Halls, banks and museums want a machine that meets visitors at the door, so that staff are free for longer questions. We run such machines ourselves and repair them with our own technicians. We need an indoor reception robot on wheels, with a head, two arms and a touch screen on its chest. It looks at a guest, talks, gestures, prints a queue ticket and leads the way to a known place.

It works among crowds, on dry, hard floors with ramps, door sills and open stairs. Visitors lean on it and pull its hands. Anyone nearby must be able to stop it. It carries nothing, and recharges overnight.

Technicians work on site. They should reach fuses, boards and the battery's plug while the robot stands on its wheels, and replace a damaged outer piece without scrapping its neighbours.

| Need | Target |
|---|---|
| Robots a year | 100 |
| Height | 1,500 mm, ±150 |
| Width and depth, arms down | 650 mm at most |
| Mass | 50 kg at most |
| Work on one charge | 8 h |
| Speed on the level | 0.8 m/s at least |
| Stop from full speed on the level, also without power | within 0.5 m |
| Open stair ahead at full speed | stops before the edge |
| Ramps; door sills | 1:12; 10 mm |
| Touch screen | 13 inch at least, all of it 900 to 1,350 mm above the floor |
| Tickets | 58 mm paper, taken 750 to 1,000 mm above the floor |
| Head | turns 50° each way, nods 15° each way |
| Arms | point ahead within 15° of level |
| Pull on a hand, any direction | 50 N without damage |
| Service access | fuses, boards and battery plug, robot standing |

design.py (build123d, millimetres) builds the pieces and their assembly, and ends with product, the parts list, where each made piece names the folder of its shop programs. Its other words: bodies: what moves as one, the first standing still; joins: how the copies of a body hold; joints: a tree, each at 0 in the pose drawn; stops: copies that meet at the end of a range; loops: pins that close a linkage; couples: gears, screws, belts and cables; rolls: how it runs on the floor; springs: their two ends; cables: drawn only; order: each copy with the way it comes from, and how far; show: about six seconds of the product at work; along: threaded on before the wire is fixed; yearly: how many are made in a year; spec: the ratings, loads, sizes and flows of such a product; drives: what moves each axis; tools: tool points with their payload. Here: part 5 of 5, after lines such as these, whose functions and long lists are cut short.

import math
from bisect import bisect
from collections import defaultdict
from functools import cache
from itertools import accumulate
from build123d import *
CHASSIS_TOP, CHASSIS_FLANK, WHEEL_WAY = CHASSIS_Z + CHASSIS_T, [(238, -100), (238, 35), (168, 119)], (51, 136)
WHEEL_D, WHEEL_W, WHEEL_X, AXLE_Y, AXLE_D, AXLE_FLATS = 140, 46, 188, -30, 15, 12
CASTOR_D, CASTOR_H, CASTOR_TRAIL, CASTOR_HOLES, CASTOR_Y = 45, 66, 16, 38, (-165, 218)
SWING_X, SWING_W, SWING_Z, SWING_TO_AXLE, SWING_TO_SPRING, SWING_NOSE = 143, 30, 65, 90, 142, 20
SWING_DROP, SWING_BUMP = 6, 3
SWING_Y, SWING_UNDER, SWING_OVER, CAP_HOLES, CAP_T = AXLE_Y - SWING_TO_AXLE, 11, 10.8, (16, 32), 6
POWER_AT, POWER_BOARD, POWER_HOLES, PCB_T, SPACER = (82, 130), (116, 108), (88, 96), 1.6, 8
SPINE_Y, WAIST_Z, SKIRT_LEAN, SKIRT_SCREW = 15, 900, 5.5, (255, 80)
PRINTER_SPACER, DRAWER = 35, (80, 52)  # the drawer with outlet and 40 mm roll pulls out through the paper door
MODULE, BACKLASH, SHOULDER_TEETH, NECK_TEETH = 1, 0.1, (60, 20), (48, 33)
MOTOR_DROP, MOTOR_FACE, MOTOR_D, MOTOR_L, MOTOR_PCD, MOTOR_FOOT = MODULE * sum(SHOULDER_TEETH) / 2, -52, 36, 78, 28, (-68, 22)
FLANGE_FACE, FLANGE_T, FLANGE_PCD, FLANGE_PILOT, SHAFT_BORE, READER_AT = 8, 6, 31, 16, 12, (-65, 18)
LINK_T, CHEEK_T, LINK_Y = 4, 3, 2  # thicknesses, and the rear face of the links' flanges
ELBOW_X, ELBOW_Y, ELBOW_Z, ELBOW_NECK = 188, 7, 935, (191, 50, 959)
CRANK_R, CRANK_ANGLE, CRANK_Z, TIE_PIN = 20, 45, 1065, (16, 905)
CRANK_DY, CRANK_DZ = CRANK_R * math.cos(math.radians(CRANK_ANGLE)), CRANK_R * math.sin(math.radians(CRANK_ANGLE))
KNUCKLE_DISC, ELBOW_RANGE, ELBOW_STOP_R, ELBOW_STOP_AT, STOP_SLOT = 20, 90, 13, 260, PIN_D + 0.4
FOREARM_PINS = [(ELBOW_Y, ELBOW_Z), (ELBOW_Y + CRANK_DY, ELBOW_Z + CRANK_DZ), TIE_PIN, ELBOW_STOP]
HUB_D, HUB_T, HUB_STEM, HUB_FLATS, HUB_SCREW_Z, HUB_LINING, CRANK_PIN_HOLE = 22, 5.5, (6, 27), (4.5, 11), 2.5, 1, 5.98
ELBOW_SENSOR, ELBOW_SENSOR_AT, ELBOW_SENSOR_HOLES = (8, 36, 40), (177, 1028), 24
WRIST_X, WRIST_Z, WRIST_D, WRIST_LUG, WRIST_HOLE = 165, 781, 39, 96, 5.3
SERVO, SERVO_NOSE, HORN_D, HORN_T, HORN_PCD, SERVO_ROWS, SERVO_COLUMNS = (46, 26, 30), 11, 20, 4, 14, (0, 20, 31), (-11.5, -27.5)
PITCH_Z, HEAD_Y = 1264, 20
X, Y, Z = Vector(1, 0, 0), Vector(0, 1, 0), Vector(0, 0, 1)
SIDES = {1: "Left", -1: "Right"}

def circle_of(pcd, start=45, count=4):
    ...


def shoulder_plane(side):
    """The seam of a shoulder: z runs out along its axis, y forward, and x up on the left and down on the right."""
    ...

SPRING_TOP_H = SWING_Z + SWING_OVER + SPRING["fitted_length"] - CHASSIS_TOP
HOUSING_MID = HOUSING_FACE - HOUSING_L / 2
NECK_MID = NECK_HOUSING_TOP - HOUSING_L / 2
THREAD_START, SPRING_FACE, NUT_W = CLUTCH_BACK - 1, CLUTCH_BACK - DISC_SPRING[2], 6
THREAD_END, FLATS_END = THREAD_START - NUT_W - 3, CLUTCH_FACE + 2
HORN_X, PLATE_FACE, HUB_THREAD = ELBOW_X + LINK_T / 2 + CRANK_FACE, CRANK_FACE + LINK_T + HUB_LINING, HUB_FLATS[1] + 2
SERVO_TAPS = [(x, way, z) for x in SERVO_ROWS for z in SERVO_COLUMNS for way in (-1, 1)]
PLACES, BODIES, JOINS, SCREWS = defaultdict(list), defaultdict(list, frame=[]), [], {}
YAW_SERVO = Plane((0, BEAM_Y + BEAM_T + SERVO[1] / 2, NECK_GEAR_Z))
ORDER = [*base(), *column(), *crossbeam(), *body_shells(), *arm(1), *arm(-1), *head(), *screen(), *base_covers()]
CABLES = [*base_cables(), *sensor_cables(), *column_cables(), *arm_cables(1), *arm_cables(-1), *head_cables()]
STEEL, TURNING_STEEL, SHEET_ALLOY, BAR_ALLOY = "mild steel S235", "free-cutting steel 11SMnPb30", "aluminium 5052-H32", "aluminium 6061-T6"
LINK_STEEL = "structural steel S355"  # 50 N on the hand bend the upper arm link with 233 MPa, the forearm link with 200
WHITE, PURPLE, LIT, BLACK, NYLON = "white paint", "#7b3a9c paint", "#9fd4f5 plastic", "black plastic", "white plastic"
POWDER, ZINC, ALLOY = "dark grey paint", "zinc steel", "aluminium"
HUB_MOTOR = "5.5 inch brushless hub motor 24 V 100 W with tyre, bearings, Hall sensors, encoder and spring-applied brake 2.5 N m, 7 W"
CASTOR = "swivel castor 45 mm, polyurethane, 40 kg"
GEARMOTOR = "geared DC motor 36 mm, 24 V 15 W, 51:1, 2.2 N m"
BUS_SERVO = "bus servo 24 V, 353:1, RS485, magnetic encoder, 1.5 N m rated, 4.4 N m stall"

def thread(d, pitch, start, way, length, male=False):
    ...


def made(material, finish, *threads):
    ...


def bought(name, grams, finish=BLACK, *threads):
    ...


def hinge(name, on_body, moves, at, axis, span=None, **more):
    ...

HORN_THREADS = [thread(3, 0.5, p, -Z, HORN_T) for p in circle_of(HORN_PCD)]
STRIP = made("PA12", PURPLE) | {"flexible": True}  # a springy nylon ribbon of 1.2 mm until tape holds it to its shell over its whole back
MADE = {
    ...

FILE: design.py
    "Battery tray": made(STEEL, POWDER),
    "Battery strap": made(STEEL, POWDER),
    "Deck": made(STEEL, POWDER),
    "Column foot": made(STEEL, POWDER),
    "Column tube": made(STEEL, POWDER),
    "Crush sleeve": made(STEEL, POWDER),
    "Hem gusset": made(STEEL, POWDER),
    "Hem ring": made(STEEL, POWDER),
    "Knee ring": made(STEEL, POWDER),
    "Hip ring": made(STEEL, POWDER),
    "Chest ring": made(STEEL, POWDER),
    "Pivot bracket": made(STEEL, ZINC),
    "Axle cap": made(STEEL, ZINC),
    "Stabiliser bar": made(STEEL, ZINC),
    "Motor bracket": made(STEEL, ZINC),
    "Neck yoke": made(STEEL, ZINC),
    "Clutch plate": made(STEEL, "blackened steel"),
    "Elbow clutch plate": made(STEEL, "blackened steel"),
    "Elbow cheek": made(STEEL, ZINC),
    "Left screen bracket": made(STEEL, WHITE),
    "Right screen bracket": made(STEEL, WHITE),
    "Deck post": made(TURNING_STEEL, ZINC),
    "Spring post": made(TURNING_STEEL, ZINC),
    "Bearing spacer": made(TURNING_STEEL, ZINC),
    "Clutch spacer": made(TURNING_STEEL, ZINC),
    "Neck spacer": made(TURNING_STEEL, ZINC),
    "Clutch hub": made(TURNING_STEEL, "blackened steel", thread(HUB_STEM[0], 1, (0, 0, HUB_THREAD), Z, HUB_STEM[1] - HUB_THREAD, True)),
    "Pitch journal": made(BAR_ALLOY, ALLOY),
    "Shoulder shaft": made("steel C45", "blackened steel", thread(20, 1, (0, 0, THREAD_END), Z, THREAD_START - THREAD_END, True)),
    "Shoulder gear": made("steel C45", "blackened steel"),
    "Shoulder pinion": made("steel C45", "blackened steel"),
    "Neck pinion": made("steel C45", "blackened steel"),
    "Pivot pin": made("stainless steel 303", "stainless steel"),
    "Elbow pin": made("stainless steel 303", "stainless steel"),
    "Swing arm": made(BAR_ALLOY, ALLOY),
    "Shoulder housing": made(BAR_ALLOY, ALLOY),
    "Neck housing": made(BAR_ALLOY, ALLOY),
    "Neck spindle": made(BAR_ALLOY, ALLOY),
    "Neck gear": made(BAR_ALLOY, ALLOY),
    "Crossbeam": made(BAR_ALLOY, ALLOY),
    "Knuckle": made(BAR_ALLOY, PURPLE),
    "Board tray": made(SHEET_ALLOY, ALLOY),
    "Head frame": made(SHEET_ALLOY, ALLOY),
    "Pitch stop": made(SHEET_ALLOY, ALLOY),
    "Elbow crank": made(STEEL, "blackened steel"),
    "Screen cover": made(SHEET_ALLOY, WHITE),
    "Drop stop": made("acetal (POM)", BLACK),
    "Elbow rod": made("acetal (POM)", BLACK),
    "Dock contact": made("brass C360", "nickel"),
    "Wheel spring": made("spring steel", "blackened steel"),
    "Battery pad": made("foam", "black rubber"),
    "Power board": made("FR4", "green plastic"),
    "Joint board": made("FR4", "green plastic"),
    "Lamp board": made("FR4", "green plastic"),
    "Base cover": made("ABS", WHITE),
    "Base trim": made("ABS", PURPLE),
    "Rear cover": made("ABS", WHITE),
    "Rear trim": made("ABS", PURPLE),
    "Plinth": made("ABS", WHITE),
    "Skirt front": made("ABS", WHITE),
    "Skirt trim front": STRIP,
    "Chest front": made("ABS", WHITE),
    "Chest trim front": STRIP,
    "Hem rib front": made("PA12", NYLON),
    "Knee rib front": made("PA12", NYLON),
    "Hip rib front": made("PA12", NYLON),
    "Chest rib front": made("PA12", NYLON),
    "Top rib front": made("PA12", NYLON),
    "Skirt back": made("ABS", WHITE),
    "Skirt trim back": STRIP,
    "Chest back": made("ABS", WHITE),
    "Chest trim back": STRIP,
    "Hem rib back": made("PA12", NYLON),
    "Knee rib back": made("PA12", NYLON),
    "Hip rib back": made("PA12", NYLON),
    "Chest rib back": made("PA12", NYLON),
    "Top rib back": made("PA12", NYLON),
    "Waist panel": made("PA12", PURPLE),
    "Waist band": made("PA12", PURPLE),
    "Collar trim front": made("PA12", PURPLE),
    "Collar trim back": made("PA12", PURPLE),
    "Cover lug": made("PA12", NYLON),
    "Cover rail": made("PA12", NYLON),
    "Seam lug": made("PA12", NYLON),
    "Right seam lug": made("PA12", NYLON),
    "Plinth lug": made("PA12", NYLON),
    "Plinth stay": made("PA12", NYLON),
    "Left seam lap": made("PA12", NYLON),
    "Right seam lap": made("PA12", NYLON),
    "Speaker seat": made("PA12", NYLON),
    "Collar": made("PA12", WHITE),
    "Screen housing": made("PA12", WHITE),
    "Neck sleeve": made("PA12", WHITE),
    "Crown": made("PA12", WHITE),
    "Ear rim": made("PA12", WHITE),
    "Ear cap": made("PA12", WHITE),
    "Face": made("PA12", WHITE),
    "Skull": made("ABS", WHITE),
    "Left upper arm link": made(LINK_STEEL, ZINC),
    "Left upper arm front": made("PA12", WHITE),
    "Left upper arm back": made("PA12", WHITE),
    "Left forearm link": made(LINK_STEEL, ZINC),
    "Left forearm front": made("PA12", WHITE),
    "Left forearm back": made("PA12", WHITE),
    "Left cuff": made("PA12", PURPLE),
    "Left elbow cap": made("PA12", PURPLE),
    "Left hand": made("PA12", WHITE),
    "Left eye": made("resin", LIT),
    "Right upper arm link": made(LINK_STEEL, ZINC),
    "Right upper arm front": made("PA12", WHITE),
    "Right upper arm back": made("PA12", WHITE),
    "Right forearm link": made(LINK_STEEL, ZINC),
    "Right forearm front": made("PA12", WHITE),
    "Right forearm back": made("PA12", WHITE),
    "Right cuff": made("PA12", PURPLE),
    "Right elbow cap": made("PA12", PURPLE),
    "Right hand": made("PA12", WHITE),
    "Right eye": made("resin", LIT),

    "Ear light": made("PA12", LIT),
    "Pupil": made("resin", BLACK),
    "Mouth": made("resin", "#f58ae0 plastic"),
}
BOUGHT = {
    "Hub motor stator": bought(HUB_MOTOR, 1650, "steel"),
    "Hub motor wheel": bought(HUB_MOTOR, 1200, "black rubber"),
    "Castor plate": bought(CASTOR, 70, ZINC),
    "Castor fork": bought(CASTOR, 55, "blackened steel"),
    "Castor wheel": bought(CASTOR, 35),
    "Pivot bush": bought("flanged plain bush 10 x 12 x 10, polymer", 1, "grey plastic"),
    "Battery": bought("LiFePO4 battery pack 25.6 V 20 Ah with protection board, thermistor, RS485 fuel gauge "
                      "and 40 A fuse in a capped holder beside its socket", 5600, "#27477a plastic"),
    "Wheel driver": bought("dual hub motor servo driver 24 V, 2 x 15 A, RS485", 430, "black anodised aluminium"),
    "Navigation computer": bought("fanless box computer 12 V 12 W with inertial sensor, Ethernet and RS485 ports", 620, "black anodised aluminium"),
    "Android computer": bought("Android box computer 12 V 7 W with Ethernet, Wi-Fi and audio amplifier", 380, ALLOY),
    "Fan": bought("fan 60 x 15, 12 V 1 W", 35),
    "Lidar": bought("lidar 905 nm, 270 degrees, 20 m, 5 V 2 W, USB", 190),
    "Sonar pair": bought("ultrasonic range sensor, two transducers, 5 V 0.1 W, RS485", 22),
    "Cliff sensor": bought("infrared cliff sensor 5 V 0.1 W, 10 to 150 mm", 5),
    "Stair sensor": bought("time-of-flight range sensor 850 nm, 2 degree beam, 250 Hz, output high inside a taught distance, 5 V 0.35 W", 6),
    "Beacon receiver": bought("infrared docking receiver 5 V 0.1 W, two zones, serial output", 4),
    "Service socket": bought("USB-C panel socket for a 16 mm hole", 6),
    "Presence sensor": bought("infrared time-of-flight sensor, 8 x 8 zones over 60 x 60 degrees, 5 V 0.3 W, USB", 14),
    "Power switch": bought("latching push switch 19 mm, 36 V 20 A", 24, "stainless steel", thread(19, 1, (0, 0, 0), -Z, 14, True)),
    "Brake release": bought("momentary push switch 19 mm, 2 NO, 36 V 3 A", 22, "stainless steel", thread(19, 1, (0, 0, 0), -Z, 14, True)),
    "Switch nut": bought("panel nut M19 x 1", 3, ZINC, thread(19, 1, (0, 0, 0), Z, 3)),
    "Charge socket": bought("GX16 charge socket, 2 pins, 7 A", 14, "nickel", thread(16, 1, (0, 0, 0), -Z, 12, True)),
    "Socket nut": bought("panel nut M16 x 1", 3, ZINC, thread(16, 1, (0, 0, 0), Z, 3)),
    "Stop button": bought("emergency stop switch 22 mm, latching, 2 NC, 24 V 3 A", 45, "#c0281e plastic", thread(22, 1, (0, 0, 0), -Z, 14, True)),
    "Stop button nut": bought("panel nut M22 x 1", 2, BLACK, thread(22, 1, (0, 0, 0), Z, 4)),
    "Printer": bought("58 mm kiosk thermal printer in a steel case, with a front drawer for a 40 mm roll, 12 V, 2 W mean, USB", 520, "blackened steel"),
    "Speaker": bought("speaker 52 mm, 4 ohm 3 W", 60),
    "Touch panel": bought("15 inch touch display module with cover glass and driver, 12 V 9 W", 950, "#22364d plastic"),
    "Depth camera": bought("depth camera module with microphones, 5 V 2 W, USB", 45),
    "Head camera": bought("board camera 8 MP with M12 lens, 5 V 1 W, USB", 16),
    "Gearmotor": bought(GEARMOTOR, 370, "steel", *(thread(3, 0.5, p, -Z, 7) for p in circle_of(MOTOR_PCD))),
    "Gearmotor shaft": bought(GEARMOTOR, 20, "steel"),
    "Servo": bought(BUS_SERVO, 92, "black anodised aluminium",
                    *(thread(3, 0.5, (x, way * SERVO[1] / 2, z), Y * -way, 6) for x, way, z in SERVO_TAPS)),
    "Servo horn": bought(BUS_SERVO, 5, ALLOY, *HORN_THREADS),
    "Servo disc": bought(BUS_SERVO, 5, ALLOY, *HORN_THREADS),
    "Magnet ring": bought("encoder magnet ring 16 x 26 x 4", 7),
    "Ring reader": bought("absolute magnetic encoder read head, 5 V 0.1 W, PWM", 5, BLACK,
                          *(thread(3, 0.5, (way * READER_AT[1] / 2, 0, 0), Z, 7) for way in (-1, 1))),
    "Elbow sensor": bought("absolute linear Hall position sensor, 35 mm of travel, 5 V 0.1 W, analogue", 14, BLACK,
                           *(thread(3, 0.5, (0, 0, way * ELBOW_SENSOR_HOLES / 2), Y, 7) for way in (-1, 1))),
    "Rod magnet": bought("neodymium rod magnet 6 x 10, nickel-plated", 2.1, "nickel"),
    "Clutch lining": bought("torque limiter friction disc 20 x 40 x 2", 3, "#5a4632 plastic"),
    "Disc spring": bought("disc spring DIN 2093 B 40, set to 1,140 N", 11, "blackened steel"),
    "Elbow lining": bought("torque limiter friction disc 6 x 22 x 1", 0.7, "#5a4632 plastic"),
    "Elbow disc spring": bought("disc spring DIN 2093 A 12.5, set to 660 N", 0.5, "blackened steel"),
    "Shaft nut": bought("slotted shaft nut KM 4, M20 x 1", 20, ZINC, thread(20, 1, (0, 0, 0), Z, NUT_W)),
    "Printer spacer": bought("hexagon spacer M4 x 35, male and female", 10, "brass", thread(4, 0.7, (0, 0, 0), -Z, 5, True),
                             thread(4, 0.7, (0, 0, PRINTER_SPACER), -Z, 9)),
    "Board spacer": bought("hexagon spacer M3 x 8, male and female", 2, "brass", thread(3, 0.5, (0, 0, 0), -Z, 5, True),
                           thread(3, 0.5, (0, 0, SPACER), -Z, 7)),
    "Ring grommet": bought("snap bushing for a 32 mm hole in 2 mm sheet, nylon", 2),
    "Lead grommet": bought("snap bushing for a 16 mm hole in 2 mm sheet, nylon", 1),
    "Screen grommet": bought("snap bushing for a 32 mm hole in 1.5 mm sheet, nylon", 2),
    "Beam grommet": bought("snap bushing for a 32 mm hole in 5 mm plate, nylon", 2),
    "Arm grommet": bought("snap bushing for a 16 mm hole in 5 mm plate, nylon", 1),
    "Stop pin": bought("hardened steel dowel pin ISO 8734, 6 m6 x 30", 6.6, "steel"),
    "Dock washer": bought("large washer M6, 18 x 1.6", 2.7, ZINC),
    "Elbow bush": bought("wrapped plain bush 6 x 8 x 10, ISO 3547, steel-backed PTFE", 1.6, "steel"),
    "Thrust washer": bought("thrust washer 6 x 16 x 0.5, bronze", 0.7, "brass"),
    "Bearing 6804 inner ring": {"bought": "BEARING 6804"},
    "Bearing 6804 outer ring": {"bought": "BEARING 6804"},
    "Bearing 6805 inner ring": {"bought": "BEARING 6805"},
    "Bearing 6805 outer ring": {"bought": "BEARING 6805"},
    "E-clip": {"bought": "DIN6799 8"},
    "Dowel": {"bought": "ISO2338 3x8"},
    "Crank pin": {"bought": "ISO2338 6x10"},
    "Magnet": {"bought": "MAGNET 8x3"},
    "Set screw": {"bought": "ISO4026 M4x5"},
    "Lock nut M5": {"bought": "ISO7040 M5"},
    "Lock nut M6": {"bought": "ISO7040 M6"},
    "Clinch nut": {"bought": "CLINCH M4"},
    "Nut M6": {"bought": "ISO4032 M6"},
    "Wrist insert": {"bought": "INSERT M5x10"},
    "Lug insert": {"bought": "INSERT M4x8"},
    "Friction washer": {"bought": "NYLON M5"},
    "Wave washer": {"bought": "DIN137 M5"},
    "Washer M5": {"bought": "ISO7089 M5"},
}

JOINTS = [hinge("neck yaw", "frame", "neck", (0, SPINE_Y, NECK_MID), Z, (-60, 60)),
          hinge("neck pinion", "frame", "neck pinion", YAW_SERVO.offset(-HORN_T - 2).origin, Z),
          hinge("neck pitch", "neck", "head", (0, SPINE_Y, PITCH_Z), X, (-20, 20)),
          hinge("suspension", "frame", "swing axle", (SWING_X, SWING_Y, SWING_Z), X, (-SWING_DROP, SWING_BUMP))]
COUPLES = [{"follows": "neck pinion", "drive": "neck yaw", "ratio": -NECK_TEETH[0] / NECK_TEETH[1], "between": ["Neck pinion-1", "Neck gear-1"]}]
DRIVES = [{"joint": "neck yaw", "by": ["Servo-1", "Servo horn-1"], "rated": 2, "peak": 6, "speed": 60},
          {"joint": "neck pitch", "by": ["Servo-4", "Servo horn-4"], "rated": 1.5, "peak": 4.4, "speed": 45}]
STOPS, LOOPS, SPRINGS = [], [], []
for end, castor_y in zip(("front", "rear"), CASTOR_Y):
    JOINTS += [hinge(f"{end} castor swivel", "frame", f"{end} castor fork", (0, castor_y, CASTOR_H - 9), Z),
               hinge(f"{end} castor wheel", f"{end} castor fork", f"{end} castor wheel",
                     (0, castor_y + math.copysign(CASTOR_TRAIL, castor_y), CASTOR_D / 2), X)]
for n, (sign, which) in enumerate(((1, "left"), (-1, "right")), 1):
    shoulder, spring_at = shoulder_plane(sign), (sign * SWING_X, SWING_Y + SWING_TO_SPRING)
    JOINTS += [
        hinge(f"{which} wheel", "swing axle", f"{which} wheel", (sign * WHEEL_X, AXLE_Y, WHEEL_D / 2), X),
        hinge(f"{which} shoulder", "frame", f"{which} upper arm", shoulder.offset(HOUSING_MID).origin, shoulder.z_dir * -sign, (-20, 100)),
        hinge(f"{which} shoulder pinion", "frame", f"{which} shoulder pinion", shoulder.from_local_coords((-sign * MOTOR_DROP, 0, MOTOR_FACE)),
              shoulder.z_dir * -sign),
        hinge(f"{which} elbow", f"{which} upper arm", f"{which} forearm", (sign * ELBOW_X, ELBOW_Y, ELBOW_Z), -X, (0, ELBOW_RANGE)),
        hinge(f"{which} crank", f"{which} upper arm", f"{which} crank", (sign * (HORN_X + HORN_T + 2), SPINE_Y, CRANK_Z), -X),
        hinge(f"{which} rod", f"{which} forearm", f"{which} rod", (sign * ELBOW_X, *FOREARM_PINS[1]), -X),
        hinge(f"{which} wrist", f"{which} forearm", f"{which} hand", (sign * WRIST_X, SPINE_Y, WRIST_Z + LINK_T / 2), Z * sign, (-90, 90),
              after={f"{which} elbow": 60}, holds_by=[f"Friction washer-{n}", f"{SIDES[sign]} forearm link-1"])]
    STOPS += [{"joint": "suspension", "at": -SWING_DROP, "between": [f"Swing arm-{n}", f"Drop stop-{n}"]},
              {"joint": "suspension", "at": SWING_BUMP, "between": [f"Swing arm-{n}", f"Spring post-{n}"]},
              *({"joint": f"{which} wrist", "at": at, "between": [f"{SIDES[sign]} hand-1", f"{SIDES[sign]} forearm link-1"]} for at in (-90, 90))]
    SPRINGS.append({"copy": f"Wheel spring-{n}", "from": ["swing axle", [*spring_at, SWING_Z + SWING_OVER]],
                    "to": ["frame", [*spring_at, CHASSIS_TOP + SPRING_TOP_H]]})
    LOOPS.append({"between": [f"{which} rod", f"{which} crank"], "at": [sign * ELBOW_X, SPINE_Y + CRANK_DY, CRANK_Z + CRANK_DZ], "axis": [1, 0, 0]})
    COUPLES.append({"follows": f"{which} shoulder pinion", "drive": f"{which} shoulder", "ratio": -SHOULDER_TEETH[0] / SHOULDER_TEETH[1],
                    "between": [f"Shoulder pinion-{n}", f"Shoulder gear-{n}"]})
    DRIVES += [{"joint": f"{which} wheel", "by": [f"Hub motor stator-{n}", f"Hub motor wheel-{n}"], "rated": 3, "peak": 8, "speed": 820,
                "brake": True},
               {"joint": f"{which} shoulder", "by": [f"Gearmotor-{n}", f"Gearmotor shaft-{n}"], "rated": 6, "peak": 9, "speed": 45},
               {"joint": f"{which} elbow", "by": [f"Servo-{n + 1}", f"Servo horn-{n + 1}"], "rated": 1.5, "speed": 60,
                "peak": 2.9}]  # what the bedded clutch passes of the servo's 4.4

product = {
    "name": "Reception robot with chest screen",
    "yearly": 100,
    "pieces": {**{name: {"folder": name.lower().replace(" ", "_"), **piece} for name, piece in MADE.items()},
               **BOUGHT, **{name: {"bought": standard} for name, standard in SCREWS.items()}},
    "bodies": dict(BODIES),
    "joins": JOINS,
    "joints": JOINTS,
    "stops": STOPS,
    "loops": LOOPS,
    "couples": COUPLES,
    "springs": SPRINGS,
    "drives": DRIVES,
    "tools": [{"on": f"{hand} hand-1", "at": [side * 130, SPINE_Y - 9, 636], "payload_kg": 0}
              for side, hand in SIDES.items()],  # the arms only gesture
    "rolls": {"along": [0, -1, 0], "wheels": [["left wheel", "Hub motor wheel-1"], ["right wheel", "Hub motor wheel-2"],
                                              ["front castor wheel", "Castor wheel-1"], ["rear castor wheel", "Castor wheel-2"]]},
    # Rails
    #   battery   25.6 V 20 Ah pack with its 40 A fuse; XT60 plugs, minus at the chamfered end
    #   charge    3 A from the socket or the dock, each with a bleeder, a sense input and a diode of its own, then a 5 A fuse
    #   drive     25.6 V, 39 A peak, through two 40 A relays in series, precharged and watched: 30 A fuse to the wheel driver, 10 A up the trunk
    #   switched  25.6 V, 7.5 A fuse and power switch: a 3 A fuse to each converter, 2 A to stop buttons, relay coils and brakes
    #   release   25.6 V from ahead of the power switch, 2 A fuse: through the brake release to the brakes alone
    #   12 V A    converter on the power board, 3 A: both computers, and from their USB and RS485 ports 5 V, 1.3 A for the sensors
    #   12 V B    converter on the power board, 3 A: screen, printer, and up the trunk to the joint board
    #   5 V       a converter on the power board and one on the joint board, 1 A each: controllers, base sensors, encoders, lamps
    #   ground    to the chassis through the power board's plated screw holes, and to the column by a lead of its own
    # Loads
    #   hub motors, with Hall sensors and encoders   wheel driver, 15 A peak each   6 mm leads out of the axles
    #   wheel brakes, 0.3 A each to release          power board, low-side switch   3 mm leads out of the axles
    #   brake release                                a contact to each brake pole   four cores through the hem ring's left bushing
    #   shoulder motors, 2 A peak, current sensed    DRV8870s on the joint board    4 mm leads through the crossbeam's large bushing
    #   shoulder encoders                            joint board, PWM inputs        3 mm leads through the arm bushings
    #   elbow servos, 1.2 A peak, 2 A fuses          joint board, RS485 bus         4 mm leads through the arm bushings and the hollow shafts
    #   elbow sensors, behind the clutches           joint board, analogue inputs   2.5 mm leads beside those of the elbow servos
    #   neck servos, 1.2 A peak, 2 A fuses           joint board, RS485 bus         4 mm leads; that of the pitch through the neck spindle
    #   eye and ear lamps, 0.3 A                     joint board, low-side switch   a chained pair through the neck spindle
    #   stop button                                  a contact to each relay coil   front and back in series, four cores: either cuts the drives and drops the brakes
    #   cliff sensors, beacon receiver               power board's controller       3 mm leads; a drop, or a cord in the socket, opens the relays too
    #   stair sensors; an open lead is no floor      power board's controller       3 mm leads through the hem ring; no floor drops the brakes
    #   power board, battery gauge, rear sonars      navigation computer, RS485     one bus through the power board
    #   lidar, front sonars, wheel driver, joint board                              navigation computer, USB and RS485 leads
    #   presence sensor                              navigation computer, USB       its lowest zones see the floor, and a stair's edge, 0.9 m ahead
    #   screen, cameras, printer, speaker, fan                                      Android computer, their own leads
    #   the two computers                            Ethernet between them          and each has a service socket in the plinth
    "cables": CABLES,  # the plugs on the leads, and the ties that hold the loom to posts and tubes, aren't drawn
    "order": ORDER,
    "show": [{"move": {"roll": 350}, "seconds": 1.3},
             {"light": True, "seconds": 0.2},
             {"move": {"neck yaw": -30, "neck pitch": 15, "right shoulder": 20, "right elbow": 65, "left shoulder": -15, "left elbow": 55},
              "seconds": 1.3},
             {"move": {"neck yaw": 45, "neck pitch": -8, "right shoulder": 0, "right elbow": 0, "left shoulder": 90, "left elbow": 15},
              "seconds": 2.4},
             {"move": {"neck yaw": 0, "neck pitch": 0, "left shoulder": 0, "left elbow": 0, "roll": 700}, "seconds": 2}],
    "spec": {"grams": 45000, "size": [None, None, 1500], "volts": 25.6, "watts": 60, "run_hours": 8,
             "mates": [["Screen cover-1", "VESA 75"]]},
}
